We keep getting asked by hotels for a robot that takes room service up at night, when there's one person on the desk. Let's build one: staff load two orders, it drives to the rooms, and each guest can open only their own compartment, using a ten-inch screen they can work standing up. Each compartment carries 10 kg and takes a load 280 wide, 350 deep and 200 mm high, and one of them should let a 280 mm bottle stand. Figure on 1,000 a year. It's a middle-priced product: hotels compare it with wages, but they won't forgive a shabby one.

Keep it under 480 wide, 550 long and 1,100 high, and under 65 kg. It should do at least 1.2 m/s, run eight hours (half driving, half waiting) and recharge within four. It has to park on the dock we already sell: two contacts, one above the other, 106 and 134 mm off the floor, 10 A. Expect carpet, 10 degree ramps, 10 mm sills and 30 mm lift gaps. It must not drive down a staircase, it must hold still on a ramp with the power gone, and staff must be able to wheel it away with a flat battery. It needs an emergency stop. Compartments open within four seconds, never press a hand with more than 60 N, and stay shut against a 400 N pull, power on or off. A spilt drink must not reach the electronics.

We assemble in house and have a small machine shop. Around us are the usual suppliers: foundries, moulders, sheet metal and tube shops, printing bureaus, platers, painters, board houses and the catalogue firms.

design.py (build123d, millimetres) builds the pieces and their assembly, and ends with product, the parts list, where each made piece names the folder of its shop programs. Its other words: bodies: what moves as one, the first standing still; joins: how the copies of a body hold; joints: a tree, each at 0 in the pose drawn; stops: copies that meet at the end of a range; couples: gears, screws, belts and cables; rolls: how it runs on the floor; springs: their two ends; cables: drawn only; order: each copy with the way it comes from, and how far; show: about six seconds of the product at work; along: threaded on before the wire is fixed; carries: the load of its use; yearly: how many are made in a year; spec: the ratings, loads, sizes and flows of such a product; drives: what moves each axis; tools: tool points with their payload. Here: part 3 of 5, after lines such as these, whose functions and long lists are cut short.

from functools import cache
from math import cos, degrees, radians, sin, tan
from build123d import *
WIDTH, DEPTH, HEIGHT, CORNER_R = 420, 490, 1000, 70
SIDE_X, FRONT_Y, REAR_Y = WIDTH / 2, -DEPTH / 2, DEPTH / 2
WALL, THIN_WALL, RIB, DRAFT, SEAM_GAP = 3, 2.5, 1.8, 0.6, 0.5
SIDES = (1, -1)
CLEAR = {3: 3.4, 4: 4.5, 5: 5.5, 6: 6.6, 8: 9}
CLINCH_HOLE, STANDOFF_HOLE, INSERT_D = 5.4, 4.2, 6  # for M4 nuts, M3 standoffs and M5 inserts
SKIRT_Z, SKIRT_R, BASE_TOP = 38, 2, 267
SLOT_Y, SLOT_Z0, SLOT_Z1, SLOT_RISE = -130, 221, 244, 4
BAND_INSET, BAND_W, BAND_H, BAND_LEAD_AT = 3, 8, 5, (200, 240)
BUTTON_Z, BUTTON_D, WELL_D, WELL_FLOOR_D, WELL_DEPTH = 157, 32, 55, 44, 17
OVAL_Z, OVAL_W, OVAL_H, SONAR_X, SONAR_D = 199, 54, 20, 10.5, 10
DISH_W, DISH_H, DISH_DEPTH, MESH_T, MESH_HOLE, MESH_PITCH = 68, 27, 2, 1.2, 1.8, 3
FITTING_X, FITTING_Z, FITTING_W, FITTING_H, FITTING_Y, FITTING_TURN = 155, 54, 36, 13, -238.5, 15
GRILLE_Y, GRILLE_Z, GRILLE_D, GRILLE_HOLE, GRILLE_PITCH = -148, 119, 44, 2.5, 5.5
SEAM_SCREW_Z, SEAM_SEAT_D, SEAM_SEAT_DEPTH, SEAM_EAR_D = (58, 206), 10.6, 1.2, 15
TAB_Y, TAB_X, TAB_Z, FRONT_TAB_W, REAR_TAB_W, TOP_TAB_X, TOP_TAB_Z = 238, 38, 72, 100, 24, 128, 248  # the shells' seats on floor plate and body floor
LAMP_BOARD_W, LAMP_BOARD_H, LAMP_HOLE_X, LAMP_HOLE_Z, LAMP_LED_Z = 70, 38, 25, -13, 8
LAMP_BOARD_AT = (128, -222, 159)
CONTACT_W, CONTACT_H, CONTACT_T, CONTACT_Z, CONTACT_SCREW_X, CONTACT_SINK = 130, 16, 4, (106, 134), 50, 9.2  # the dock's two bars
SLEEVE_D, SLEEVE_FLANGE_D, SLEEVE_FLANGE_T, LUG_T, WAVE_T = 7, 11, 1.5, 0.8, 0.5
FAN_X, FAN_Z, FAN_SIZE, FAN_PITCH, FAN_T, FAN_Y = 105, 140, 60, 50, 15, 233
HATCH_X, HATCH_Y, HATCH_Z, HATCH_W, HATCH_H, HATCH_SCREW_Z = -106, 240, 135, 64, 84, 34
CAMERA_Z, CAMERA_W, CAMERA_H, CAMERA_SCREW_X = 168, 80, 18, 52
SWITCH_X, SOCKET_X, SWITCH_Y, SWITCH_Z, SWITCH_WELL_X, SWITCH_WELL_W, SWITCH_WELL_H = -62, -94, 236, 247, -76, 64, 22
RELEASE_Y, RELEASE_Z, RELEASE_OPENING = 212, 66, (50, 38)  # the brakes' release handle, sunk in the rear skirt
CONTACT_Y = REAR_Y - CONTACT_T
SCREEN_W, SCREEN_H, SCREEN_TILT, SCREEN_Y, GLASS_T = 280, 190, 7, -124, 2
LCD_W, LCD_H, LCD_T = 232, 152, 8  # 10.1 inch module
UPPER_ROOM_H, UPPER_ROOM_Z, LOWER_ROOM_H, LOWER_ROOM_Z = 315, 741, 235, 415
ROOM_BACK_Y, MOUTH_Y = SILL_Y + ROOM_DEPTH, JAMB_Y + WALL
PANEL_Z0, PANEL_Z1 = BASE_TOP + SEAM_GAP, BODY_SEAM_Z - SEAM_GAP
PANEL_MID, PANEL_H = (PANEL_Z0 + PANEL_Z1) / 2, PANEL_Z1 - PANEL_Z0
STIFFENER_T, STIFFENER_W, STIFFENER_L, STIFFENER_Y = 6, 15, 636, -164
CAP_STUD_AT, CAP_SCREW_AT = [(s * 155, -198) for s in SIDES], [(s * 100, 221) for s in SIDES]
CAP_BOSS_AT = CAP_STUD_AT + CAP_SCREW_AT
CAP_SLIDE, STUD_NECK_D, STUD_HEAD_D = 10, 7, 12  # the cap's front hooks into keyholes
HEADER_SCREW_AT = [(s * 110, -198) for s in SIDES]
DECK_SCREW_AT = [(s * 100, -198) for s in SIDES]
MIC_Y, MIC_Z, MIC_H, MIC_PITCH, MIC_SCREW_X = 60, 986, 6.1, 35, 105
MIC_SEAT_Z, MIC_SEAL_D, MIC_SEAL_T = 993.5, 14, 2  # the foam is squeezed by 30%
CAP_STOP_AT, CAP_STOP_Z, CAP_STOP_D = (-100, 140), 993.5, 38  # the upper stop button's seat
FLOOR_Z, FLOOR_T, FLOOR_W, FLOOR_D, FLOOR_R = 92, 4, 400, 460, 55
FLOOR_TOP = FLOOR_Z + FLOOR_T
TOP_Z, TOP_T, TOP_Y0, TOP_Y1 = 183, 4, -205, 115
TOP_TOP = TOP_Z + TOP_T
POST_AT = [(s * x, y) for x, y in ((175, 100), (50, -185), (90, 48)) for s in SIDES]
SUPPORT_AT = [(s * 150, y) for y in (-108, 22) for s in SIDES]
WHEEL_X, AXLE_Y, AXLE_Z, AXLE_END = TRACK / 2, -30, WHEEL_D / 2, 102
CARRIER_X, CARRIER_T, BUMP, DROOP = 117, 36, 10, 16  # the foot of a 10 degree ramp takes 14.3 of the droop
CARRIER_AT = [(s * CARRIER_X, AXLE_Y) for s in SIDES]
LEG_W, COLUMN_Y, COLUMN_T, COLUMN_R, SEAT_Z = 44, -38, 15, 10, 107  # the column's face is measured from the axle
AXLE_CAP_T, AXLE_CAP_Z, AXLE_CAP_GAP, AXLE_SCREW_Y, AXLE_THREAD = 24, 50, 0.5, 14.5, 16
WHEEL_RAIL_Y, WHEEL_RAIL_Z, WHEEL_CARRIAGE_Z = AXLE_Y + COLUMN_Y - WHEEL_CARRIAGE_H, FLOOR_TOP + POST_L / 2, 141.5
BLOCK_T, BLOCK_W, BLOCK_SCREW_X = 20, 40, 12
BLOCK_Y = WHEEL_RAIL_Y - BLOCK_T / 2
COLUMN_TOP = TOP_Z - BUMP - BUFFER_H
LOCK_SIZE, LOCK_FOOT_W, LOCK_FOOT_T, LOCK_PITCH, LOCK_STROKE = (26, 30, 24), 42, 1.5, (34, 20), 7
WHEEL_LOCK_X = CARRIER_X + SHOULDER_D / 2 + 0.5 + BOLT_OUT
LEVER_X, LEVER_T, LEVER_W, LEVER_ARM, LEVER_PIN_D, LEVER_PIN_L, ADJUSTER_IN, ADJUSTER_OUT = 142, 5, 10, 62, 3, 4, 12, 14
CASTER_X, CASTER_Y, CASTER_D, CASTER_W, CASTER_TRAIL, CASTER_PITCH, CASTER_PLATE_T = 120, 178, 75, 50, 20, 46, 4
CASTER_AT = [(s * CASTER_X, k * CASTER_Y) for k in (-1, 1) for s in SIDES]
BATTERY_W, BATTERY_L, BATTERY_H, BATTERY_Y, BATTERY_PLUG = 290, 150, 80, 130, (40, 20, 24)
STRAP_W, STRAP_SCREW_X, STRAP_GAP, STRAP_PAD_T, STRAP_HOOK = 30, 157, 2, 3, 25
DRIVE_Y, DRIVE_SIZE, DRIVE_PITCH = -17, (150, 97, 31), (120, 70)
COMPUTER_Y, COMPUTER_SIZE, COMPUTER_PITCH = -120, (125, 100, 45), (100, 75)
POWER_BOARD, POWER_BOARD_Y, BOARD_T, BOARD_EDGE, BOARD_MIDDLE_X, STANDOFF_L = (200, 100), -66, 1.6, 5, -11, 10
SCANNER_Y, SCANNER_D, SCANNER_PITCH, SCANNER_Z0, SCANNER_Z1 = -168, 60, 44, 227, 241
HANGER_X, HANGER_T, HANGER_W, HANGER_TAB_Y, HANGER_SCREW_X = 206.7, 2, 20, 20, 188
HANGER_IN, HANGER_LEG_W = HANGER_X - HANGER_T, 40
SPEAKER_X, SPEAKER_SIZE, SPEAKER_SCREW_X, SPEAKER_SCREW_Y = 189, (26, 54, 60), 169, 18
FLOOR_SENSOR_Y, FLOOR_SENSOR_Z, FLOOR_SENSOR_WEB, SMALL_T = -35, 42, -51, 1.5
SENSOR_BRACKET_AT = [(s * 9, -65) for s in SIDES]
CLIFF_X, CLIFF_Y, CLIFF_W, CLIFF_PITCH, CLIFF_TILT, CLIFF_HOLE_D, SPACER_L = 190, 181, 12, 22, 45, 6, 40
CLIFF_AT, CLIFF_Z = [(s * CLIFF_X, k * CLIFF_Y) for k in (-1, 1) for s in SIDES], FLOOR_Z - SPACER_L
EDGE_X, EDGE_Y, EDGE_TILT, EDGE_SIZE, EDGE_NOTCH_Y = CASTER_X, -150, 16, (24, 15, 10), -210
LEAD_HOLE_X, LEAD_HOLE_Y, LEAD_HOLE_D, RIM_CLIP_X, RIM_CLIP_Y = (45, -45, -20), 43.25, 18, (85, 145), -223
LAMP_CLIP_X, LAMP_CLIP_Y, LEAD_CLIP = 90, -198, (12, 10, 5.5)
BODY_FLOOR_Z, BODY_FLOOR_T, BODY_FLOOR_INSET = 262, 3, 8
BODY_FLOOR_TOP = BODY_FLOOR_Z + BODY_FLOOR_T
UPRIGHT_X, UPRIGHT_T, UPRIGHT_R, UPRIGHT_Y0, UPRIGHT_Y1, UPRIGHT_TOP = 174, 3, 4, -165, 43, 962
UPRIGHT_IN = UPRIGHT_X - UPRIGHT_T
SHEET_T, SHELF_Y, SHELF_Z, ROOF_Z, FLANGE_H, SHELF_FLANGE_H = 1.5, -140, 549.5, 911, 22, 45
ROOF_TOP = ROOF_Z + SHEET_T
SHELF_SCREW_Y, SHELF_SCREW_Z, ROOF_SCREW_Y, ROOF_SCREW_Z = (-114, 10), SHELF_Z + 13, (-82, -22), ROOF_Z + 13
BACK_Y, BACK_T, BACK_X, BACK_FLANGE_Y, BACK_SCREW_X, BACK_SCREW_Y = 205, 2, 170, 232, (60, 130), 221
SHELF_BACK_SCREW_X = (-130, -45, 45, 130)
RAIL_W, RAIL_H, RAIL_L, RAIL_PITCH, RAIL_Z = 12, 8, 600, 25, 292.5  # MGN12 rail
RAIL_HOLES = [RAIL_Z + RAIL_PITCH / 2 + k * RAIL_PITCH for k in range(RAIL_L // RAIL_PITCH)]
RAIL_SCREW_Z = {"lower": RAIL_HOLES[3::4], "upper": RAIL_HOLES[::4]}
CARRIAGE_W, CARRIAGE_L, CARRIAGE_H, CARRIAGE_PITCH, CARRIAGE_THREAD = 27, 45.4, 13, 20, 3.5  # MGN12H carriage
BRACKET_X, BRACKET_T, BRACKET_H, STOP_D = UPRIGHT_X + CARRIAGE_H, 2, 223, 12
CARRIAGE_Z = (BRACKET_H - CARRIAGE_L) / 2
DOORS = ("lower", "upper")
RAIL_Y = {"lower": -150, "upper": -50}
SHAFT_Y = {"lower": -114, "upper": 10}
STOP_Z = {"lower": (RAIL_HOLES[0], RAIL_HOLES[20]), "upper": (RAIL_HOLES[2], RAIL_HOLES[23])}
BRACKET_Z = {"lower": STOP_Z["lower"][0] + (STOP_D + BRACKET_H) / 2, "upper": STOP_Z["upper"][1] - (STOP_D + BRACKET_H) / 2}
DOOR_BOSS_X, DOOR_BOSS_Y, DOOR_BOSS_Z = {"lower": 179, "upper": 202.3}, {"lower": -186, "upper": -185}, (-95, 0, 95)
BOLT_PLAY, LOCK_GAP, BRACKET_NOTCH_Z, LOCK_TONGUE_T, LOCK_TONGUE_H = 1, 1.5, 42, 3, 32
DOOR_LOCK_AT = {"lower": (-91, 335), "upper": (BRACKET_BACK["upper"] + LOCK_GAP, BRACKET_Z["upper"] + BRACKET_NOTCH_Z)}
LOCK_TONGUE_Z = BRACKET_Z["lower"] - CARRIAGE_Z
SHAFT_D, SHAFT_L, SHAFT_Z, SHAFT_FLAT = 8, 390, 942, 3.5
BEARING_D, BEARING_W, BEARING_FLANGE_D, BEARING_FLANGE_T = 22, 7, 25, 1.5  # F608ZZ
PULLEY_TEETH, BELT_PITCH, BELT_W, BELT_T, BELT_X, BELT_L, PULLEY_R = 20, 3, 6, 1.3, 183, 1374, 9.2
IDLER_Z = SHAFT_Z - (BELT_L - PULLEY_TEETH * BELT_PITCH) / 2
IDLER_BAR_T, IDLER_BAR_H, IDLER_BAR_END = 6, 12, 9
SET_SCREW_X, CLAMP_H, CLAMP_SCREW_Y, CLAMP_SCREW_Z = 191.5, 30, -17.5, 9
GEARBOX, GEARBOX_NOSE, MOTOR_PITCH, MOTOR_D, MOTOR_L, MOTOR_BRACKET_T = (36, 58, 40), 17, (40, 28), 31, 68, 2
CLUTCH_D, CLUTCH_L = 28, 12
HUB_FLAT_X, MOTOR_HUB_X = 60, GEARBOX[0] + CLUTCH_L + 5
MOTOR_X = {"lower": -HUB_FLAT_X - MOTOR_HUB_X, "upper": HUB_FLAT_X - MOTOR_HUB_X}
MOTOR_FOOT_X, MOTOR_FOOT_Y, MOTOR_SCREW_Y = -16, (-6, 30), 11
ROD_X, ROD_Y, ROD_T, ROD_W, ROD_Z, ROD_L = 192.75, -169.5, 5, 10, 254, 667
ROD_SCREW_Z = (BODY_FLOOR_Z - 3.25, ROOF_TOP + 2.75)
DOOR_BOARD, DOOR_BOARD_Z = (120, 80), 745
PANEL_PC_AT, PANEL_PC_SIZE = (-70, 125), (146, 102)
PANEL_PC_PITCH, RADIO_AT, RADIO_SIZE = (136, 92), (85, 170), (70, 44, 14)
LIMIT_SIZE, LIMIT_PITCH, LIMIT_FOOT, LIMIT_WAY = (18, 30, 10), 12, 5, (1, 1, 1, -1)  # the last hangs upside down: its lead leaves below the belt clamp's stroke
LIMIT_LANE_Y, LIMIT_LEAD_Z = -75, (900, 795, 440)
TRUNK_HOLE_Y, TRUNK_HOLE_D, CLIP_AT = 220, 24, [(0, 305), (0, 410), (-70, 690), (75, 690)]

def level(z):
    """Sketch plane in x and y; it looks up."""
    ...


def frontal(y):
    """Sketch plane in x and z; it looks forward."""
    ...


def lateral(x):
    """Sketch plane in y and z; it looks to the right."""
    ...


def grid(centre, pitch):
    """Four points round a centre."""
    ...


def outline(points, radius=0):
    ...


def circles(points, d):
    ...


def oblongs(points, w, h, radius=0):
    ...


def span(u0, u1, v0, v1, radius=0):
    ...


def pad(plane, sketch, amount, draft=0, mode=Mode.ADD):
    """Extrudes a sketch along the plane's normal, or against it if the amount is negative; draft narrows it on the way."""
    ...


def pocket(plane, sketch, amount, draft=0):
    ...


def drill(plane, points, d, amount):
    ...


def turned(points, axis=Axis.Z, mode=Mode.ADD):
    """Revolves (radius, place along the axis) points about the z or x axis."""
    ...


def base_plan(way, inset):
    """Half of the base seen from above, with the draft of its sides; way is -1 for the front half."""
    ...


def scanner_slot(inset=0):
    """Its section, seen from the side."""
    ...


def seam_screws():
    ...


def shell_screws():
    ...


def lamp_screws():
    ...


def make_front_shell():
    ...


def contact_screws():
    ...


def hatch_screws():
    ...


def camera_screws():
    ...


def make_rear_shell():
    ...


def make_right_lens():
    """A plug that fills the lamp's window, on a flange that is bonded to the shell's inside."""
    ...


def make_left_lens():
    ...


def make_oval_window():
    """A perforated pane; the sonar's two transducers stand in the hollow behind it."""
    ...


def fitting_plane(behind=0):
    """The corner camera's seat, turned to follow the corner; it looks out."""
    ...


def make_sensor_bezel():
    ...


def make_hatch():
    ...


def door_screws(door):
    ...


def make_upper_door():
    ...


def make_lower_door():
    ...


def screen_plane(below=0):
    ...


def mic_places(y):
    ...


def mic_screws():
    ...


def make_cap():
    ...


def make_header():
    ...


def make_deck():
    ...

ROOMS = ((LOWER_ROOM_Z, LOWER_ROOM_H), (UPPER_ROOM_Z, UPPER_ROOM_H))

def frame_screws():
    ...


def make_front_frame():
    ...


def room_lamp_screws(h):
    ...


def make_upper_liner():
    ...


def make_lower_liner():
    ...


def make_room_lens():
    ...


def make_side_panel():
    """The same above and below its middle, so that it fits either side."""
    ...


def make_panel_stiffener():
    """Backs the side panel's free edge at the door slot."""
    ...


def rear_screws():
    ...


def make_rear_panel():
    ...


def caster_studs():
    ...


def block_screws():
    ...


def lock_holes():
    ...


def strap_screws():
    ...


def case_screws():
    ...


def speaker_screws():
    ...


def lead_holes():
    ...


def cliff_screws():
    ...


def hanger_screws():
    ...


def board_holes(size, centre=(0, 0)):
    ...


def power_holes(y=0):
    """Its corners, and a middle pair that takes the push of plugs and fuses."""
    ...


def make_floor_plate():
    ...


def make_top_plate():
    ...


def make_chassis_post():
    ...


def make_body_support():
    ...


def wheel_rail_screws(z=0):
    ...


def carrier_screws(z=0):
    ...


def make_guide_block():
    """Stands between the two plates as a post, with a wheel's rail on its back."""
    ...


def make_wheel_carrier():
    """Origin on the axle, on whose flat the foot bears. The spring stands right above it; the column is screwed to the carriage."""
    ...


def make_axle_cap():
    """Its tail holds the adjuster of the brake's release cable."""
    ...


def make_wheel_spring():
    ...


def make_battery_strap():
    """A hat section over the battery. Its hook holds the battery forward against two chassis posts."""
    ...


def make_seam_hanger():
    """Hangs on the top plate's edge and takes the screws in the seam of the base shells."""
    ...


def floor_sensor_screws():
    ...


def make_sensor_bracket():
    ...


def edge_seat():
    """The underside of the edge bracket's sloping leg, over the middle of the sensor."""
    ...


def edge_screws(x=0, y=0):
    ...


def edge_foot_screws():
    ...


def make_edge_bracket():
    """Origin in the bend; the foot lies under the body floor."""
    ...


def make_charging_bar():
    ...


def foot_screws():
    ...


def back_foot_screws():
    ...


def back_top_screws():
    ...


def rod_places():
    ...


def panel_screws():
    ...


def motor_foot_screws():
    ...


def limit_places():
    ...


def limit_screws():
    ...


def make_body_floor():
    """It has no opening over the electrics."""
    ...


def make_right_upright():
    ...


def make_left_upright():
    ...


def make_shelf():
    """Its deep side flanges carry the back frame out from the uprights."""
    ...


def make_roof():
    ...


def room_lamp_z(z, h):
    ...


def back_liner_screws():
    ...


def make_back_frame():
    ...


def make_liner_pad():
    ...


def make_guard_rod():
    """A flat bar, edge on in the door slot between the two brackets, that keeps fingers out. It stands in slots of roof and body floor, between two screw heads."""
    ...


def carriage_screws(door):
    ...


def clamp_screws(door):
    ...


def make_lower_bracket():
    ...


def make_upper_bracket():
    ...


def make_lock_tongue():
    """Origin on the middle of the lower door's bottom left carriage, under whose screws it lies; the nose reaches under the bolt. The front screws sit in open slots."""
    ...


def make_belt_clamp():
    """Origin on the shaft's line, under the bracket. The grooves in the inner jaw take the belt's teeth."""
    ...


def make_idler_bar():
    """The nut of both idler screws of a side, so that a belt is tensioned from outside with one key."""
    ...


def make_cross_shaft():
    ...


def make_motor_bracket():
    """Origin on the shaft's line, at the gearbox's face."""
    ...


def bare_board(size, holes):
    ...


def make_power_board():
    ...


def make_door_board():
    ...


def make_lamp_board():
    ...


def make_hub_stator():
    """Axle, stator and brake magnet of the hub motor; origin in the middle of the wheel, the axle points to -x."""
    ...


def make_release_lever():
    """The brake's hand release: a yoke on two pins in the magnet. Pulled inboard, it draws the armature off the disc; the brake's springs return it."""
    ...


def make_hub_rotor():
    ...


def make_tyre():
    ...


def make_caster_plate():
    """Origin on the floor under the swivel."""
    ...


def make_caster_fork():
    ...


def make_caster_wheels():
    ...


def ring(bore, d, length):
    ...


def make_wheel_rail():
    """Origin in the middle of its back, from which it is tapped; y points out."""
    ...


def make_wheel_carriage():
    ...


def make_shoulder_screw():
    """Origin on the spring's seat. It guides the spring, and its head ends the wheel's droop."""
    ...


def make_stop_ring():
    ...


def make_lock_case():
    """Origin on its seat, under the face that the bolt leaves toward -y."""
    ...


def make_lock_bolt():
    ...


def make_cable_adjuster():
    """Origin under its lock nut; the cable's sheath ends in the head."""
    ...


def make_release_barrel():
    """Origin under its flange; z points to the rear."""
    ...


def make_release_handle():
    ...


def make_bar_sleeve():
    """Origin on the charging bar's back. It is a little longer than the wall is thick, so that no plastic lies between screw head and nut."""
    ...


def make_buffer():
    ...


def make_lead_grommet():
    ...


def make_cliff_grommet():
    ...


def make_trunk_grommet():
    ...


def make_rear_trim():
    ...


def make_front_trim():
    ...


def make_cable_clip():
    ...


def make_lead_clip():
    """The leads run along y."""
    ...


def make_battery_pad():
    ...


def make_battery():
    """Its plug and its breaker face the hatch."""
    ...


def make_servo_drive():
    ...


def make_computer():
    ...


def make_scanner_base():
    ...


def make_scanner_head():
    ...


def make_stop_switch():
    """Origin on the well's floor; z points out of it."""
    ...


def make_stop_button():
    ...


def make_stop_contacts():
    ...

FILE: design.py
def make_sonar():
    with BuildPart() as sonar:
        pad(level(-1.2), oblongs([(0, 0)], 46, OVAL_H + 1, 3), -10)
        pad(level(-1.2), circles([(s * SONAR_X, 0) for s in SIDES], SONAR_D), WALL + 0.9 - MESH_T)
    return sonar.part


def make_corner_camera():
    with BuildPart() as camera:
        pad(level(0), oblongs([(0, 0)], FITTING_W - 1, FITTING_H - 1, FITTING_H), -3.5)
        pad(level(0), circles([(s * 9, 0) for s in SIDES], 6.5), 2)
    return camera.part


def make_light_band():
    """Bent round the front under the slot's roof, above the scanner's beam."""
    with BuildPart() as band:
        pad(level(SLOT_Z0), base_plan(-1, BAND_INSET), BASE_TOP - SLOT_Z0)
        pocket(level(SLOT_Z0), base_plan(-1, BAND_INSET + BAND_W), BASE_TOP - SLOT_Z0)
        pad(lateral(-WIDTH), scanner_slot(), 2 * WIDTH, mode=Mode.INTERSECT)
        pocket(lateral(-WIDTH), Pos(0, -BAND_H) * scanner_slot(), 2 * WIDTH)
        split(bisect_by=frontal(SLOT_Y - 3), keep=Keep.TOP)
    return band.part


def make_dock_camera():
    """Origin on its bosses; z points to the rear."""
    with BuildPart() as camera:
        pad(level(0), oblongs([(0, 0)], CAMERA_W, CAMERA_H, CAMERA_H), REAR_Y - FAN_Y)
        pad(level(0), oblongs([(0, 0)], 2 * CAMERA_SCREW_X + 10, CAMERA_H, 3), -2)
        pad(level(-2), oblongs([(0, 0)], CAMERA_W, CAMERA_H, 3), -10)
        drill(level(REAR_Y - FAN_Y), [(x, 0) for x in (-25, 0, 25)], 8, -0.6)
        drill(level(0), [(s * CAMERA_SCREW_X, 0) for s in SIDES], 3.2, -2)
    return camera.part


def make_floor_sensor():
    with BuildPart() as sensor:
        pad(level(0), oblongs([(0, 0)], 30, 20, 2), -10)
        pad(level(-10), circles([(0, 0)], 18), -10)
        drill(level(0), [(x, 0) for x, _ in floor_sensor_screws()], 3, -7)
    return sensor.part


def make_cliff_sensor():
    """It looks down and toward -y; its lead leaves upward."""
    with BuildPart() as sensor:
        pad(level(0), oblongs([(0, 0)], CLIFF_W, CLIFF_PITCH + 8, 3), -2)
        pad(lateral(-CLIFF_W / 2), outline([(-7, -2), (7, -2), (7, -12), (-1, -12), (-7, 6 * tan(radians(CLIFF_TILT)) - 12)]), CLIFF_W)
        drill(level(0), [(0, k * CLIFF_PITCH / 2) for k in SIDES], CLEAR[3], -2)
    return sensor.part


def make_cliff_spacer():
    """Origin under the floor plate."""
    with BuildPart() as spacer:
        with BuildSketch():
            RegularPolygon(2.75, 6, major_radius=False)
        extrude(amount=-SPACER_L)
        pad(level(0), circles([(0, 0)], 3), FLOOR_T)
        drill(level(-SPACER_L), [(0, 0)], 3, 8)
    return spacer.part


def make_edge_sensor():
    """Origin on its top; the two lenses look toward -y."""
    w, length, h = EDGE_SIZE
    with BuildPart() as sensor:
        pad(level(0), oblongs([(0, 0)], w, length, 1.5), -h)
        drill(frontal(-length / 2), [(s * w / 4, -h / 2) for s in SIDES], 6, -0.6)
        drill(level(0), edge_screws(), 3, -4.5)
    return sensor.part


def make_speaker():
    w, d, h = SPEAKER_SIZE
    foot = SPEAKER_SCREW_X - SPEAKER_X
    with BuildPart() as speaker:
        pad(level(0), oblongs([(0, 0)], w, d, 3), h)
        pad(level(0), span(foot - 6, 0, -d / 2 + 3, d / 2 - 3, 2), 3)
        pocket(lateral(w / 2), circles([(0, GRILLE_Z - FLOOR_TOP)], GRILLE_D), -6, 55)
        drill(level(0), [(foot, k * SPEAKER_SCREW_Y) for k in SIDES], CLEAR[4], 3)
    return speaker.part


def make_fan():
    with BuildPart() as fan:
        pad(level(0), oblongs([(0, 0)], FAN_SIZE, FAN_SIZE, 4), FAN_T)
        drill(level(0), [(0, 0)], FAN_SIZE - 4, FAN_T)
        pad(level(0), circles([(0, 0)], 24), FAN_T - 2)
        for angle in (0, 60, 120):
            pad(level(0), Rot(0, 0, angle) * oblongs([(0, 0)], FAN_SIZE - 2, 3), 3)
        drill(level(0), grid((0, 0), (FAN_PITCH, FAN_PITCH)), 4.3, FAN_T)
    return fan.part


def make_ring_lug():
    with BuildPart() as lug:
        pad(level(0), circles([(0, 0)], 8), LUG_T)
        pad(level(0), span(0, 16, -2.5, 2.5), LUG_T)
        pad(level(0), span(8, 16, -2.5, 2.5), 4.5)
        drill(level(0), [(0, 0)], 4.3, LUG_T)
    return lug.part


def make_main_switch():
    with BuildPart() as switch:
        pad(level(0), oblongs([(0, 0)], 21, 15), 2)
        pad(frontal(5), outline([(-8.3, 2), (8.3, 2), (8.3, 5), (-8.3, 3)]), 10)
        pad(level(0), oblongs([(0, 0)], 19, 12.7), -11)
        pad(level(-11), oblongs([(s * 3.5, 0) for s in SIDES], 0.8, 4.8), -6)
    return switch.part


def make_charge_socket():
    with BuildPart() as socket:
        turned([(0, -13), (3.25, -13), (3.25, -8), (4, -8), (4, 0), (5, 0), (5, 2), (2.8, 2), (2.8, -7), (0, -7)])
    return socket.part


def make_screen():
    with BuildPart() as screen:
        pad(level(0), oblongs([(0, 0)], SCREEN_W, SCREEN_H, 4), -GLASS_T - 0.2)
        pad(level(-GLASS_T - 0.2), oblongs([(0, 0)], LCD_W, LCD_H), -LCD_T)
    return screen.part


def make_microphones():
    with BuildPart() as array:
        pad(level(0), oblongs([(0, 0)], 2 * MIC_SCREW_X + 10, 18, 2), -BOARD_T)
        pad(level(0), circles(mic_places(0), MIC_SEAL_D), MIC_H)
        drill(level(0), [(s * MIC_SCREW_X, 0) for s in SIDES], 3.2, -BOARD_T)
    return array.part


def make_microphone_seal():
    return ring(3, MIC_SEAL_D, MIC_SEAL_T)


def make_cap_stud():
    """Origin on the boss's face; the head is at +z."""
    neck = SHEET_T + 0.4
    with BuildPart() as stud:
        turned([(0, -7), (2.5, -7), (2.5, 0), (STUD_NECK_D / 2, 0), (STUD_NECK_D / 2, neck), (STUD_HEAD_D / 2 - 0.5, neck), (STUD_HEAD_D / 2, neck + 0.5), (STUD_HEAD_D / 2, neck + 2.5), (0, neck + 2.5)])
        with BuildSketch(level(neck + 2.5)):
            RegularPolygon(1.5, 6, major_radius=False)
        extrude(amount=-2.5, mode=Mode.SUBTRACT)
    return stud.part


def make_panel_computer():
    with BuildPart() as computer:
        add(bare_board(PANEL_PC_SIZE, grid((0, 0), PANEL_PC_PITCH)))
        pad(level(BOARD_T), oblongs([(0, 0)], 50, 44), 14)
        pocket(level(BOARD_T + 4), oblongs([(5 * k, 0) for k in range(-4, 5)], 3, 44), 10)
        pad(level(BOARD_T), oblongs([(20, k * (PANEL_PC_SIZE[1] / 2 - 8)) for k in SIDES], 70, 16), 14)
    return computer.part


def make_radio():
    with BuildPart() as radio:
        pad(level(0), oblongs([(0, 0)], *RADIO_SIZE[:2], 3), RADIO_SIZE[2])
        pad(level(RADIO_SIZE[2]), circles([(24 * k, 10) for k in (-1, 0, 1)], 9), 40, 1.5)
    return radio.part


def make_rail():
    """Origin on the upright's face at the rail's lower end; x points out."""
    holes = [(0, z - RAIL_Z) for z in RAIL_HOLES]
    with BuildPart() as rail:
        pad(lateral(0), span(-RAIL_W / 2, RAIL_W / 2, 0, RAIL_L), RAIL_H)
        drill(level(0), [(RAIL_H - 2.5, k * (RAIL_W / 2 + 0.2)) for k in SIDES], 2.4, RAIL_L)
        drill(lateral(0), holes, 3.5, RAIL_H)
        drill(lateral(RAIL_H), holes, 6, -4.5)
    return rail.part


def make_carriage():
    low = level(-CARRIAGE_L / 2)
    with BuildPart() as carriage:
        pad(low, span(3, CARRIAGE_H, -CARRIAGE_W / 2, CARRIAGE_W / 2), CARRIAGE_L)
        pocket(low, span(0, RAIL_H + 0.3, -RAIL_W / 2 - 0.1, RAIL_W / 2 + 0.1), CARRIAGE_L)
        pad(low, circles([(RAIL_H - 2.5, k * (RAIL_W / 2 + 0.2)) for k in SIDES], 2.34), CARRIAGE_L)
        drill(lateral(CARRIAGE_H), grid((0, 0), (CARRIAGE_PITCH, CARRIAGE_PITCH)), 3, -CARRIAGE_THREAD)
    return carriage.part


def make_rail_stop():
    with BuildPart() as stop:
        turned([(0, -4), (2.8, -4), (3.25, -3), (3.25, 0), (STOP_D / 2, 0), (STOP_D / 2, 4), (0, 4)], Axis.X)
    return stop.part


def make_bearing_outer():
    """Origin under the flange; x points out."""
    back, r = BEARING_FLANGE_T - BEARING_W, BEARING_D / 2
    with BuildPart() as outer:
        turned([(6.3, back), (r - 0.3, back), (r, back + 0.3), (r, 0), (BEARING_FLANGE_D / 2, 0), (BEARING_FLANGE_D / 2, BEARING_FLANGE_T), (6.3, BEARING_FLANGE_T),
                (6.3, back + 5), (7.05, back + 5), (7.05, back + 2), (6.3, back + 2)], Axis.X)
    return outer.part


def make_bearing_inner():
    back = BEARING_FLANGE_T - BEARING_W
    with BuildPart() as inner:
        turned([(SHAFT_D / 2, back), (6.25, back), (6.25, back + 2.05), (7, back + 2.05), (7, back + 4.95), (6.25, back + 4.95), (6.25, BEARING_FLANGE_T), (SHAFT_D / 2, BEARING_FLANGE_T)], Axis.X)
    return inner.part


def toothed_wheel(bore):
    """Twenty teeth of 3 mm pitch between two flanges; origin in the belt's middle."""
    w, face = BELT_W / 2 + 0.7, BELT_W / 2 + 1.5
    turned([(bore / 2, -face), (12, -face), (12, -w), (PULLEY_R, -w), (PULLEY_R, w), (12, w), (12, face), (bore / 2, face)], Axis.X)
    steps = [radians(360 / PULLEY_TEETH * (k + 0.5)) for k in range(PULLEY_TEETH)]
    drill(lateral(-w), [((PULLEY_R - 0.2) * cos(a), (PULLEY_R - 0.2) * sin(a)) for a in steps], 1.9, 2 * w)


def make_pulley():
    inner, end = UPRIGHT_X + BEARING_FLANGE_T - BELT_X, SHAFT_L / 2 - BELT_X
    with BuildPart() as pulley:
        toothed_wheel(SHAFT_D)
        turned([(SHAFT_D / 2, inner), (6, inner), (6, 0), (7.5, 0), (7.5, end), (SHAFT_D / 2, end)], Axis.X)
        drill(level(0), [(SET_SCREW_X - BELT_X, 0)], 4, 8)
    return pulley.part


def make_idler():
    with BuildPart() as idler:
        toothed_wheel(8.1)
    return idler.part


def make_idler_sleeve():
    foot = UPRIGHT_X - BELT_X
    with BuildPart() as sleeve:
        turned([(2.55, foot), (6, foot), (6, -4.8), (4, -4.8), (4, 4.8), (5.5, 4.8), (5.5, 5.5), (2.55, 5.5)], Axis.X)
    return sleeve.part


def make_belt():
    """Drawn as its back, without the teeth; origin on the idler's axis."""
    run = SHAFT_Z - IDLER_Z
    with BuildPart() as belt:
        for r, mode in ((PULLEY_R + BELT_T, Mode.ADD), (PULLEY_R, Mode.SUBTRACT)):
            pad(lateral(-BELT_W / 2), oblongs([(0, run / 2)], 2 * r, run + 2 * r, r), BELT_W, mode=mode)
    return belt.part


def make_door_motor():
    """Origin on the shaft's line, at the gearbox's face."""
    w, length, h = GEARBOX
    with BuildPart() as motor:
        pad(lateral(0), span(-GEARBOX_NOSE, length - GEARBOX_NOSE, -h / 2, h / 2, 5), w)
        pad(frontal(length - GEARBOX_NOSE), circles([(w / 2, 0)], MOTOR_D), -MOTOR_L)
        turned([(0, 0), (6.05, 0), (6.05, 11.9), (15.3, 11.9), (15.3, 22.1), (6.05, 22.1), (6.05, w), (0, w)], Axis.X, Mode.SUBTRACT)
        drill(lateral(0), grid((MOTOR_SCREW_Y, 0), MOTOR_PITCH), 4, 8)
    return motor.part


def make_motor_hub():
    """The worm wheel on its hollow shaft, with the slip clutch outside the gearbox."""
    face, end = GEARBOX[0] + 0.5, GEARBOX[0] + CLUTCH_L
    with BuildPart() as hub:
        turned([(SHAFT_D / 2, 0), (6, 0), (6, 12), (15, 12), (15, 22), (6, 22), (6, face), (CLUTCH_D / 2, face), (CLUTCH_D / 2, end), (7.5, end), (7.5, end + 10), (SHAFT_D / 2, end + 10)], Axis.X)
        drill(level(0), [(MOTOR_HUB_X, 0)], 4, 8)
    return hub.part


def make_limit_sensor():
    w, h, t = LIMIT_SIZE
    with BuildPart() as sensor:
        pad(lateral(0), oblongs([(0, 0)], w, h, 1.5), t)
        drill(lateral(0), [(k * LIMIT_PITCH / 2, -8) for k in SIDES], 3.2, t)
        pocket(lateral(t), span(-w, w, -h, -4), LIMIT_FOOT - t)
    return sensor.part


# Standard parts: head diameter and height, or width across flats and height
HEADS = {"ISO7380": {3: (5.7, 1.65), 4: (7.6, 2.2), 5: (9.5, 2.75), 6: (10.5, 3.3), 8: (14, 4.4)}, "ISO4762": {3: (5.5, 3), 4: (7, 4), 5: (8.5, 5), 6: (10, 6), 8: (13, 8)},
         "TAPPING": {2.9: (5.5, 2.4), 3.5: (6.6, 2.9)}, "ISO10642": {4: (9, 2.5)}, "WAFER": {4: (10, SEAM_SEAT_DEPTH)}}
NUTS = {"ISO4032 M4": (4, 7, 3.2), "ISO7040 M6": (6, 10, 7), "ISO4035 M8x1": (8, 13, 4), "ISO4035 M16x1.5": (16, 24, 8)}


@cache
def standard(code):
    kind, size = code.split()
    d, *length = [float(v) for v in size.lstrip("M").split("x")]
    with BuildPart() as part:
        if kind in HEADS:
            (head, high), r, end = HEADS[kind][d], d / 2, -length[0]
            tip = [(0, end), (0.3, end), (r, end + 0.8 * d)] if kind == "TAPPING" else [(0, end), (0.8 * r, end), (r, end + 0.12 * d)]
            if kind == "ISO10642":
                turned([*tip, (r, -high), (head / 2, 0), (0, 0)])
            else:
                turned([*tip, (r, 0), (head / 2, 0), (head / 2, high), (0, high)])
                fillet(part.edges().sort_by(Axis.Z)[-1], high * (0.1 if kind == "ISO4762" else 0.8))
            top = level(0 if kind == "ISO10642" else high)
            with BuildSketch(top):
                RegularPolygon(0.36 * d, 6)
            extrude(amount=-0.6 * high, mode=Mode.SUBTRACT)
        elif code in NUTS:
            with BuildSketch():
                RegularPolygon(NUTS[code][1] / 2, 6, major_radius=False)
                Circle(d / 2, mode=Mode.SUBTRACT)
            extrude(amount=NUTS[code][2])
        elif kind == "STUD":
            pad(level(0), circles([(0, 0)], d), length[0])
        elif kind == "DIN137":
            add(ring(d + 0.3, 9, WAVE_T))
        elif kind == "ISO4026":
            turned([(0, -length[0]), (0.39 * d, -length[0]), (d / 2, 0.5 - length[0]), (d / 2, 0), (0, 0)])
        elif kind == "CLINCH":
            shank, body, high = CLINCH_HOLE, 7.9, 2
            turned([(d / 2, -0.9), (shank / 2, -0.9), (shank / 2, 0), (body / 2, 0), (body / 2, high), (d / 2, high)])
        elif kind == "STANDOFF":
            add(ring(d, STANDOFF_HOLE, length[0]))
        else:
            add(Pos(0, 0, -length[0]) * ring(d, INSERT_D, length[0]))
    return part.part


# Where the copies sit
UP, DOWN, FORE, AFT, RIGHT, LEFT = (0, 0, 1), (0, 0, -1), (0, -1, 0), (0, 1, 0), (1, 0, 0), (-1, 0, 0)
HALF_TURN = {1: 0, -1: 180}


def on_level(points, z, way=UP):
    return [Plane((x, y, z), z_dir=way).location for x, y in points]


def on_front(points, y, way=FORE):
    return [Plane((x, y, z), x_dir=RIGHT if way == FORE else LEFT, z_dir=way).location for x, z in points]


def on_sides(points, x, out=1, sides=SIDES):
    return [Plane((s * x, y, z), z_dir=(s * out, 0, 0)).location for s in sides for y, z in points]


def both_ways(points, x):
    """Pieces drawn with x pointing out, on the right and then on the left."""
    return [Pos(s * x, y, z) * Rot(0, 0, HALF_TURN[s]) for s in SIDES for y, z in points]


def raised(points, door):
    return [(y, BRACKET_Z[door] + z) for y, z in points]


SHAFT_AT = [(SHAFT_Y[door], SHAFT_Z) for door in DOORS]
IDLER_AT = [(SHAFT_Y[door], IDLER_Z) for door in DOORS]
SHELF_SIDE_AT, ROOF_SIDE_AT = [(y, SHELF_SCREW_Z) for y in SHELF_SCREW_Y], [(y, ROOF_SCREW_Z) for y in ROOF_SCREW_Y]
SHELF_BACK_AT = [(x, SHELF_SCREW_Z) for x in SHELF_BACK_SCREW_X]
POWER_BOARD_Z, DOOR_BOARD_Y, PANEL_PC_Z = TOP_Z + STANDOFF_L, BACK_Y + STANDOFF_L, ROOF_Z + STANDOFF_L
CONTACT_IN_Y, BACK_OUT_Y, BRACKET_OUT_X, WELL_Y = CONTACT_Y - WALL, BACK_Y + BACK_T, BRACKET_X + BRACKET_T, FRONT_Y + WELL_DEPTH
LUG_SEAT_Y, COMPUTER_TOP, DRIVE_TOP = CONTACT_IN_Y - SLEEVE_FLANGE_T, FLOOR_TOP + COMPUTER_SIZE[2], FLOOR_TOP + DRIVE_SIZE[2]
LUG_AT, IDLE_BAR_AT = contact_screws()[1::2], contact_screws()[::2]
CAP_IN_X = CARRIER_X - AXLE_CAP_T / 2
EDGE_BRACKET_AT = [Pos(s * EDGE_X, EDGE_Y, BODY_FLOOR_Z - SMALL_T / 2) for s in SIDES]
EDGE_SENSOR_AT = [at * edge_seat().location for at in EDGE_BRACKET_AT]
LOCK_AT = {**{f"{side} wheel": Plane((s * WHEEL_LOCK_X, AXLE_Y, TOP_TOP), (0, -s, 0), UP) for side, s in zip(("right", "left"), SIDES)},
           **{door: Plane((-UPRIGHT_X, y, z), UP, LEFT) for door, (y, z) in DOOR_LOCK_AT.items()}}
TONGUE_SCREW_AT = grid((RAIL_Y["lower"], LOCK_TONGUE_Z), (CARRIAGE_PITCH, CARRIAGE_PITCH))
CARRIAGE_SCREW_AT = {door: on_sides(raised(carriage_screws(door), door), BRACKET_OUT_X) for door in DOORS}
CARRIAGE_SCREW_AT["lower"] = CARRIAGE_SCREW_AT["lower"][:-len(TONGUE_SCREW_AT)]
LEAD_CLIP_AT = {
    "Floor plate": [Pos(s * x, RIM_CLIP_Y, FLOOR_TOP) * Rot(0, 0, 90) for s in SIDES for x in RIM_CLIP_X],
    "Top plate": [Plane((s * LAMP_CLIP_X, LAMP_CLIP_Y, TOP_Z), AFT, DOWN).location for s in SIDES],
    "Right upright": [Plane((UPRIGHT_X, LIMIT_LANE_Y, z), AFT, RIGHT).location for z in range(540, 880, 110)]
                     + [Plane((UPRIGHT_X, y, z), UP, RIGHT).location for y, z in [(RAIL_Y["upper"], LIMIT_LEAD_Z[0]), *[(SHAFT_Y["upper"], z) for z in LIMIT_LEAD_Z]]],
    "Left upright": [Plane((-UPRIGHT_X, LIMIT_LANE_Y, z), AFT, LEFT).location for z in range(430, 880, 110)]
                    + [Plane((-UPRIGHT_X, y, LIMIT_LEAD_Z[0]), UP, LEFT).location for y in (RAIL_Y["upper"], SHAFT_Y["upper"])],
}

# Screws, nuts and other standard parts: their size and places. Machine screws and set screws have a locking patch
HARDWARE = {
    "Caster stud": ("STUD M6x18", on_level(caster_studs(), FLOOR_TOP, DOWN)),
    "Caster nut": ("ISO7040 M6", on_level(caster_studs(), FLOOR_Z - CASTER_PLATE_T, DOWN)),
    "Lower post screw": ("ISO7380 M6x12", on_level(POST_AT + block_screws(), FLOOR_Z, DOWN)),
    "Upper post screw": ("ISO7380 M6x12", on_level(POST_AT + block_screws(), TOP_TOP)),
    "Wheel rail screw": ("ISO4762 M5x25", on_front([(x, z) for x, _ in CARRIER_AT for _, z in wheel_rail_screws(WHEEL_RAIL_Z)], WHEEL_RAIL_Y - BLOCK_T)),
    "Carrier screw": ("ISO4762 M4x20", on_front([(x + dx, z) for x, _ in CARRIER_AT for dx, z in carrier_screws(WHEEL_CARRIAGE_Z)], AXLE_Y + COLUMN_Y + COLUMN_T, AFT)),
    "Axle screw": ("ISO4762 M6x40", on_level([(x, y + k * AXLE_SCREW_Y) for x, y in CARRIER_AT for k in SIDES], AXLE_CAP_Z, DOWN)),
    "Lock screw": ("ISO7380 M3x5", [seat.location * Pos(*p, LOCK_FOOT_T) for seat in LOCK_AT.values() for p in lock_holes()]),
    "Release nut": ("ISO4035 M16x1.5", on_front([(0, RELEASE_Z)], RELEASE_Y - FLOOR_T)),
    "Strap screw": ("ISO7380 M4x6", on_level(strap_screws(), FLOOR_TOP + SMALL_T)),
    "Case screw": ("ISO7380 M4x10", on_level(case_screws(), FLOOR_Z, DOWN)),
    "Speaker screw": ("ISO7380 M4x8", on_level(speaker_screws(), FLOOR_TOP + 3)),
    "Sensor bracket screw": ("ISO7380 M4x5", on_level(SENSOR_BRACKET_AT, FLOOR_Z - SMALL_T, DOWN)),
    "Floor sensor screw": ("ISO7380 M3x6", on_level(floor_sensor_screws(), FLOOR_SENSOR_Z + SMALL_T)),
    "Cliff sensor screw": ("ISO7380 M3x6", on_level(cliff_screws(), CLIFF_Z - 2, DOWN)),
    "Edge sensor screw": ("ISO7380 M3x5", [at * Pos(*p, SMALL_T) for at in EDGE_SENSOR_AT for p in edge_screws()]),
    "Edge bracket screw": ("ISO7380 M4x5", on_level(edge_foot_screws(), BODY_FLOOR_Z - SMALL_T, DOWN)),
    "Scanner screw": ("ISO7380 M3x8", on_level(grid((0, SCANNER_Y), (SCANNER_PITCH, SCANNER_PITCH)), TOP_Z, DOWN)),
    "Lower support screw": ("ISO4762 M8x16", on_level(SUPPORT_AT, TOP_Z, DOWN)),
    "Upper support screw": ("ISO4762 M8x20", on_level(SUPPORT_AT, BODY_FLOOR_TOP + UPRIGHT_T)),
    "Power standoff": ("STANDOFF M3x10", on_level(power_holes(POWER_BOARD_Y), TOP_Z)),
    "Power board screw": ("ISO7380 M3x6", on_level(power_holes(POWER_BOARD_Y), POWER_BOARD_Z + BOARD_T)),
    "Hanger screw": ("ISO7380 M4x6", on_level(hanger_screws(), TOP_TOP + HANGER_T)),
    "Seam nut": ("CLINCH M4", on_sides(seam_screws(), HANGER_IN, -1)),
    "Seam screw": ("WAFER M4x6", on_sides(seam_screws(), SIDE_X - SEAM_SEAT_DEPTH)),
    "Shell screw": ("ISO7380 M4x8", on_front(shell_screws(), TAB_Y + THIN_WALL, AFT)),
    "Corner lamp screw": ("TAPPING 2.9x9.5", on_front(lamp_screws(), LAMP_BOARD_AT[1] + BOARD_T, AFT)),
    "Fan screw": ("TAPPING 3.5x22", on_front(grid((FAN_X, FAN_Z), (FAN_PITCH, FAN_PITCH)), FAN_Y - FAN_T)),
    "Camera screw": ("TAPPING 2.9x9.5", on_front(camera_screws(), FAN_Y - 2)),
    "Hatch screw": ("TAPPING 2.9x9.5", on_front(hatch_screws(), HATCH_Y + THIN_WALL, AFT)),
    "Bar screw": ("ISO10642 M4x16", on_front(contact_screws(), REAR_Y, AFT)),
    "Bar washer": ("DIN137 M4", on_front(LUG_AT, LUG_SEAT_Y - LUG_T) + on_front(IDLE_BAR_AT, LUG_SEAT_Y)),
    "Bar nut": ("ISO4032 M4", on_front(LUG_AT, LUG_SEAT_Y - LUG_T - WAVE_T) + on_front(IDLE_BAR_AT, LUG_SEAT_Y - WAVE_T)),
    "Socket nut": ("ISO4035 M8x1", on_front([(SOCKET_X, SWITCH_Z)], SWITCH_Y - WALL)),
    "Foot screw": ("ISO7380 M4x8", on_level(foot_screws(), BODY_FLOOR_TOP + UPRIGHT_T)),
    "Deck screw": ("ISO7380 M4x8", on_level(DECK_SCREW_AT, BODY_FLOOR_TOP + THIN_WALL)),
    "Frame screw": ("TAPPING 3.5x13", on_front(frame_screws(), UPRIGHT_Y0 + UPRIGHT_T, AFT)),
    "Shelf nut": ("CLINCH M4", on_sides(SHELF_SIDE_AT, UPRIGHT_IN - SHEET_T, -1) + on_front(SHELF_BACK_AT, BACK_Y - SHEET_T)),
    "Shelf screw": ("ISO7380 M4x8", on_sides(SHELF_SIDE_AT, UPRIGHT_X)),
    "Roof nut": ("CLINCH M4", on_sides(ROOF_SIDE_AT, UPRIGHT_IN - SHEET_T, -1) + on_level(panel_screws() + motor_foot_screws(), ROOF_Z, DOWN) + on_level(HEADER_SCREW_AT, ROOF_TOP)),
    "Roof screw": ("ISO7380 M4x8", on_sides(ROOF_SIDE_AT, UPRIGHT_X)),
    "Roof standoff": ("STANDOFF M3x10", on_level(grid(PANEL_PC_AT, PANEL_PC_PITCH), ROOF_Z)),
    "Panel computer screw": ("ISO7380 M3x6", on_level(grid(PANEL_PC_AT, PANEL_PC_PITCH), PANEL_PC_Z + BOARD_T)),
    "Back nut": ("CLINCH M4", on_front(rear_screws(), BACK_Y) + on_level(back_top_screws(), ROOF_Z - BACK_T, DOWN)),
    "Back standoff": ("STANDOFF M3x10", on_front(board_holes(DOOR_BOARD, (0, DOOR_BOARD_Z)), BACK_Y, AFT)),
    "Door board screw": ("ISO7380 M3x6", on_front(board_holes(DOOR_BOARD, (0, DOOR_BOARD_Z)), DOOR_BOARD_Y + BOARD_T, AFT)),
    "Back screw": ("ISO7380 M4x8", on_front(SHELF_BACK_AT, BACK_OUT_Y, AFT) + on_level(back_top_screws(), ROOF_TOP)),
    "Back foot screw": ("ISO7380 M4x6", on_level(back_foot_screws(), BODY_FLOOR_TOP + BACK_T)),
    "Liner screw": ("TAPPING 3.5x9.5", on_front(back_liner_screws(), BACK_OUT_Y, AFT)),
    "Room lamp screw": ("TAPPING 2.9x9.5", on_front([(x, z + dz) for z, h in ROOMS for x, dz in room_lamp_screws(h)], BACK_Y + BOARD_T, AFT)),
    "Rail screw": ("ISO4762 M3x8", on_sides([(RAIL_Y[door], z) for door in DOORS for z in RAIL_SCREW_Z[door]], UPRIGHT_X + RAIL_H - 4.5)),
    "Limit screw": ("ISO7380 M3x8", on_sides(limit_screws(), UPRIGHT_X + LIMIT_FOOT, sides=(1,))),
    "Idler screw": ("ISO7380 M5x25", on_sides(IDLER_AT, BELT_X + 5.5)),
    "Motor screw": ("ISO7380 M4x8", [at for door in DOORS for at in on_sides(grid((SHAFT_Y[door] + MOTOR_SCREW_Y, SHAFT_Z), MOTOR_PITCH), MOTOR_X[door] - MOTOR_BRACKET_T, -1, (1,))]),
    "Motor foot screw": ("ISO7380 M4x6", on_level(motor_foot_screws(), ROOF_TOP + MOTOR_BRACKET_T)),
    "Set screw": ("ISO4026 M4x4", on_level([(x, SHAFT_Y[door]) for door in DOORS for x in (SET_SCREW_X, -SET_SCREW_X, MOTOR_X[door] + MOTOR_HUB_X)], SHAFT_Z + SHAFT_FLAT + 4)),
    "Carriage screw": ("ISO7380 M3x5", sum(CARRIAGE_SCREW_AT.values(), [])),

    "Tongue screw": ("ISO7380 M3x8", on_sides(TONGUE_SCREW_AT, BRACKET_OUT_X + LOCK_TONGUE_T, sides=(-1,))),
    "Clamp screw": ("TAPPING 2.9x9.5", [at for door in DOORS for at in on_sides(raised(clamp_screws(door), door), BRACKET_OUT_X)]),
    "Door screw": ("TAPPING 2.9x9.5", [at for door in DOORS for at in on_front(door_screws(door), DOOR_BOSS_Y[door] + BRACKET_T, AFT)]),
    "Rod screw": ("ISO4762 M3x5", on_sides([(ROD_Y, z) for z in ROD_SCREW_Z], ROD_X + ROD_T / 2)),
    "Header screw": ("ISO7380 M4x8", on_level(HEADER_SCREW_AT, ROOF_Z - THIN_WALL, DOWN)),
    "Side panel screw": ("ISO7380 M4x8", on_level(panel_screws(), PANEL_Z1)),
    "Cap insert": ("INSERT M5x8", on_level(CAP_BOSS_AT, ROOF_TOP, DOWN)),
    "Cap screw": ("ISO7380 M5x12", on_level(CAP_SCREW_AT, ROOF_Z - BACK_T, DOWN)),
    "Microphone screw": ("TAPPING 2.9x9.5", on_level(mic_screws(), MIC_Z - BOARD_T, DOWN)),
    "Rear panel screw": ("ISO7380 M4x8", on_front(rear_screws(), BACK_OUT_Y + THIN_WALL, AFT)),
}


def each(places, piece):
    return [at * piece for at in places]


def hardware(name):
    code, places = HARDWARE[name]
    return each(places, standard(code))


if __name__ == "__main__":
    wheels, carriers = both_ways([(AXLE_Y, AXLE_Z)], WHEEL_X), [Pos(x, y, AXLE_Z) for x, y in CARRIER_AT]
    locks, release = [seat.location for seat in LOCK_AT.values()], on_front([(0, RELEASE_Z)], RELEASE_Y, AFT)[0]
    casters = [Pos(x, y) for x, y in CASTER_AT]
    motors = [Pos(MOTOR_X[door], SHAFT_Y[door], SHAFT_Z) for door in DOORS]
    brackets = {door: [Pos(0, 0, BRACKET_Z[door]) * Rot(0, HALF_TURN[s], 0) for s in SIDES] for door in DOORS}
    buttons, oval = [*on_front([(0, BUTTON_Z)], WELL_Y), Pos(*CAP_STOP_AT, CAP_STOP_Z)], on_front([(0, OVAL_Z)], FRONT_Y + DISH_DEPTH + WALL)[0]
    lamps = on_front([(s * LAMP_BOARD_AT[0], LAMP_BOARD_AT[2]) for s in SIDES], LAMP_BOARD_AT[1] + BOARD_T) + on_front([(0, room_lamp_z(*room)) for room in ROOMS], BACK_Y + BOARD_T)
    assembly = Compound(children=[
        Pos(0, 0, FLOOR_Z) * make_floor_plate(),  # Floor plate
        Pos(0, 0, TOP_Z) * make_top_plate(),  # Top plate
        *each(on_level(POST_AT, FLOOR_TOP), make_chassis_post()),  # Chassis post
        *each([Pos(x, BLOCK_Y, FLOOR_TOP) for x, _ in CARRIER_AT], make_guide_block()),  # Guide block
        *each(on_level(SUPPORT_AT, TOP_TOP), make_body_support()),  # Body support
        *each([Pos(x, WHEEL_RAIL_Y, WHEEL_RAIL_Z) for x, _ in CARRIER_AT], make_wheel_rail()),  # Wheel rail
        *each([Pos(x, WHEEL_RAIL_Y, WHEEL_CARRIAGE_Z) for x, _ in CARRIER_AT], make_wheel_carriage()),  # Wheel carriage
        *each(carriers, make_wheel_carrier()),  # Wheel carrier
        *each(carriers, make_axle_cap()),  # Axle cap
        *each(wheels, make_hub_stator()),  # Hub stator
        *each(wheels, make_hub_rotor()),  # Hub rotor
        *each(wheels, make_tyre()),  # Tyre
        *each([Pos(s * LEVER_X, AXLE_Y, AXLE_Z) for s in SIDES], make_release_lever()),  # Release lever
        *each(on_sides([(AXLE_Y + LEVER_ARM, AXLE_Z)], CAP_IN_X, -1), make_cable_adjuster()),  # Cable adjuster
        release * make_release_barrel(),  # Release barrel
        release * make_release_handle(),  # Release handle
        *each(on_level(CARRIER_AT, SEAT_Z), make_wheel_spring()),  # Wheel spring
        *each(on_level(CARRIER_AT, SEAT_Z), make_shoulder_screw()),  # Shoulder screw
        *each(on_level(CARRIER_AT, TOP_TOP), make_stop_ring()),  # Stop ring
        *each([Pos(x, y + COLUMN_Y + COLUMN_T / 2, COLUMN_TOP) for x, y in CARRIER_AT], make_buffer()),  # Buffer
        *each(locks, make_lock_case()),  # Lock case
        *each(locks, make_lock_bolt()),  # Lock bolt
        *each(casters, make_caster_plate()),  # Caster plate
        *each(casters, make_caster_fork()),  # Caster fork
        *each([at * Pos(0, CASTER_TRAIL, CASTER_D / 2) for at in casters], make_caster_wheels()),  # Caster wheels
        Pos(0, BATTERY_Y, FLOOR_TOP) * make_battery(),  # Battery
        Pos(0, BATTERY_Y, FLOOR_TOP) * make_battery_strap(),  # Battery strap
        Pos(0, BATTERY_Y, FLOOR_TOP + BATTERY_H + STRAP_GAP) * make_battery_pad(),  # Battery pad
        Pos(0, DRIVE_Y, FLOOR_TOP) * make_servo_drive(),  # Servo drive
        Pos(0, COMPUTER_Y, FLOOR_TOP) * make_computer(),  # Computer
        Pos(0, POWER_BOARD_Y, POWER_BOARD_Z) * make_power_board(),  # Power board
        Pos(0, SCANNER_Y, TOP_TOP) * make_scanner_base(),  # Scanner base
        Pos(0, SCANNER_Y, TOP_TOP) * make_scanner_head(),  # Scanner head
        Pos() * make_sensor_bracket(),  # Sensor bracket
        Pos(0, FLOOR_SENSOR_Y, FLOOR_SENSOR_Z) * make_floor_sensor(),  # Floor sensor
        *each([Pos(x, y, CLIFF_Z) * Rot(0, 0, 180 * (y > 0)) for x, y in CLIFF_AT], make_cliff_sensor()),  # Cliff sensor
        *each(on_level(cliff_screws(), FLOOR_Z), make_cliff_spacer()),  # Cliff spacer
        *each(on_level(CLIFF_AT, FLOOR_Z), make_cliff_grommet()),  # Cliff grommet
        *each(EDGE_BRACKET_AT, make_edge_bracket()),  # Edge bracket
        *each(EDGE_SENSOR_AT, make_edge_sensor()),  # Edge sensor
        *each(both_ways([(GRILLE_Y, FLOOR_TOP)], SPEAKER_X), make_speaker()),  # Speaker
        *each(on_level(lead_holes(), FLOOR_Z), make_lead_grommet()),  # Lead grommet
        *each(sum(LEAD_CLIP_AT.values(), []), make_lead_clip()),  # Lead clip
        Pos(0, 0, TOP_Z) * make_rear_trim(),  # Rear trim
        Pos(0, 0, TOP_Z) * make_front_trim(),  # Front trim
        *each(both_ways([(0, 0)], 0), make_seam_hanger()),  # Seam hanger
        Pos() * make_front_shell(),  # Front shell
        Pos() * make_rear_shell(),  # Rear shell
        Pos() * make_right_lens(),  # Right lens
        Pos() * make_left_lens(),  # Left lens
        Pos() * make_light_band(),  # Light band
        *each(lamps, make_lamp_board()),  # Lamp board
        oval * make_oval_window(),  # Oval window
        oval * make_sonar(),  # Sonar
        *each(buttons, make_stop_switch()),  # Stop switch
        *each(buttons, make_stop_button()),  # Stop button
        *each(buttons, make_stop_contacts()),  # Stop contacts
        Pos() * make_sensor_bezel(),  # Sensor bezel
        fitting_plane().location * make_corner_camera(),  # Corner camera
        on_front([(0, CAMERA_Z)], FAN_Y, AFT)[0] * make_dock_camera(),  # Dock camera
        on_front([(FAN_X, FAN_Z)], FAN_Y)[0] * make_fan(),  # Fan
        on_front([(HATCH_X, HATCH_Z)], HATCH_Y, AFT)[0] * make_hatch(),  # Hatch
        *each(on_front([(0, z) for z in CONTACT_Z], CONTACT_Y, AFT), make_charging_bar()),  # Charging bar
        *each(on_front(contact_screws(), CONTACT_Y), make_bar_sleeve()),  # Bar sleeve
        *each(on_front(LUG_AT, LUG_SEAT_Y), make_ring_lug()),  # Ring lug
        on_front([(SWITCH_X, SWITCH_Z)], SWITCH_Y, AFT)[0] * make_main_switch(),  # Main switch
        on_front([(SOCKET_X, SWITCH_Z)], SWITCH_Y, AFT)[0] * make_charge_socket(),  # Charge socket
        Pos(0, 0, BODY_FLOOR_Z) * make_body_floor(),  # Body floor
        Pos(0, TRUNK_HOLE_Y, BODY_FLOOR_Z) * make_trunk_grommet(),  # Trunk grommet
        Pos() * make_right_upright(),  # Right upright
        Pos() * make_left_upright(),  # Left upright
        Pos() * make_shelf(),  # Shelf
        Pos() * make_roof(),  # Roof
        Pos() * make_back_frame(),  # Back frame
        *each(on_front(CLIP_AT, BACK_OUT_Y, AFT), make_cable_clip()),  # Cable clip
        *each([Pos(0, 0, BODY_FLOOR_TOP), Pos(0, 0, SHELF_Z + SHEET_T)], make_liner_pad()),  # Liner pad
        Pos(0, 0, LOWER_ROOM_Z) * make_lower_liner(),  # Lower liner
        Pos(0, 0, UPPER_ROOM_Z) * make_upper_liner(),  # Upper liner
        *each(on_front([(0, room_lamp_z(*room) + LAMP_LED_Z) for room in ROOMS], ROOM_BACK_Y + WALL), make_room_lens()),  # Room lens
        Pos() * make_front_frame(),  # Front frame
        Pos() * make_deck(),  # Deck
        Pos() * make_header(),  # Header
        *each([Pos(x, y, ROD_Z) for x, y in rod_places()], make_guard_rod()),  # Guard rod
        *each(both_ways([(RAIL_Y[door], RAIL_Z) for door in DOORS], UPRIGHT_X), make_rail()),  # Rail
        *each(both_ways([(RAIL_Y[door], BRACKET_Z[door] + k * CARRIAGE_Z) for door in DOORS for k in SIDES], UPRIGHT_X), make_carriage()),  # Carriage
        *each(both_ways([(RAIL_Y[door], z) for door in DOORS for z in STOP_Z[door]], UPRIGHT_X + RAIL_H), make_rail_stop()),  # Rail stop
        *each([Pos(UPRIGHT_X, y, z) * Rot(HALF_TURN[way], 0, 0) for (y, z), way in zip(limit_places(), LIMIT_WAY)], make_limit_sensor()),  # Limit sensor
        *each(both_ways(SHAFT_AT, UPRIGHT_X), make_bearing_outer()),  # Bearing outer ring
        *each(both_ways(SHAFT_AT, UPRIGHT_X), make_bearing_inner()),  # Bearing inner ring
        *each([Pos(0, y, z) * Rot(0, 0, turn) for (y, z), turn in zip(SHAFT_AT, (180, 0))], make_cross_shaft()),  # Cross shaft
        *each(both_ways(SHAFT_AT, BELT_X), make_pulley()),  # Pulley
        *each(both_ways(IDLER_AT, BELT_X), make_idler()),  # Idler
        *each(both_ways(IDLER_AT, BELT_X), make_idler_sleeve()),  # Idler sleeve
        *each([Pos(x, 0, IDLER_Z) for x in (UPRIGHT_IN - IDLER_BAR_T, -UPRIGHT_IN)], make_idler_bar()),  # Idler bar
        *each(both_ways(IDLER_AT, BELT_X), make_belt()),  # Belt
        *each([brackets[door][k] * Pos(BRACKET_X, SHAFT_Y[door], 0) for k in (0, 1) for door in DOORS], make_belt_clamp()),  # Belt clamp
        *each(motors, make_motor_bracket()),  # Motor bracket
        *each(motors, make_door_motor()),  # Door motor
        *each(motors, make_motor_hub()),  # Motor hub
        *each(brackets["lower"], make_lower_bracket()),  # Lower bracket
        *each(brackets["upper"], make_upper_bracket()),  # Upper bracket
        Pos(-BRACKET_OUT_X - LOCK_TONGUE_T, RAIL_Y["lower"], LOCK_TONGUE_Z) * make_lock_tongue(),  # Lock tongue
        Pos() * make_lower_door(),  # Lower door
        Pos() * make_upper_door(),  # Upper door
        on_front([(0, DOOR_BOARD_Z)], DOOR_BOARD_Y, AFT)[0] * make_door_board(),  # Door board
        Pos(*PANEL_PC_AT, PANEL_PC_Z) * make_panel_computer(),  # Panel computer
        Pos(*RADIO_AT, ROOF_TOP) * make_radio(),  # Radio
        *each([Pos(0, 0, PANEL_MID) * Rot(0, HALF_TURN[s], 0) for s in SIDES], make_side_panel()),  # Side panel
        *each([Pos(s * (SIDE_X - WALL - STIFFENER_T / 2), STIFFENER_Y, PANEL_MID) for s in SIDES], make_panel_stiffener()),  # Panel stiffener
        Pos() * make_rear_panel(),  # Rear panel
        Pos() * make_cap(),  # Cap
        *each(on_level(CAP_STUD_AT, ROOF_TOP, DOWN), make_cap_stud()),  # Cap stud
        screen_plane().location * make_screen(),  # Screen
        Pos(0, MIC_Y, MIC_Z) * make_microphones(),  # Microphones
        *each(on_level(mic_places(MIC_Y), MIC_Z + MIC_H), make_microphone_seal()),  # Microphone seal
        *hardware("Caster stud"),  # Caster stud
        *hardware("Caster nut"),  # Caster nut
        *hardware("Lower post screw"),  # Lower post screw
        *hardware("Upper post screw"),  # Upper post screw
        *hardware("Wheel rail screw"),  # Wheel rail screw
        *hardware("Carrier screw"),  # Carrier screw
        *hardware("Axle screw"),  # Axle screw
        *hardware("Lock screw"),  # Lock screw
        *hardware("Release nut"),  # Release nut
        *hardware("Strap screw"),  # Strap screw
        *hardware("Case screw"),  # Case screw
        *hardware("Speaker screw"),  # Speaker screw
        *hardware("Sensor bracket screw"),  # Sensor bracket screw
        *hardware("Floor sensor screw"),  # Floor sensor screw
        *hardware("Cliff sensor screw"),  # Cliff sensor screw
        *hardware("Edge sensor screw"),  # Edge sensor screw
        *hardware("Edge bracket screw"),  # Edge bracket screw
        *hardware("Scanner screw"),  # Scanner screw
        *hardware("Lower support screw"),  # Lower support screw
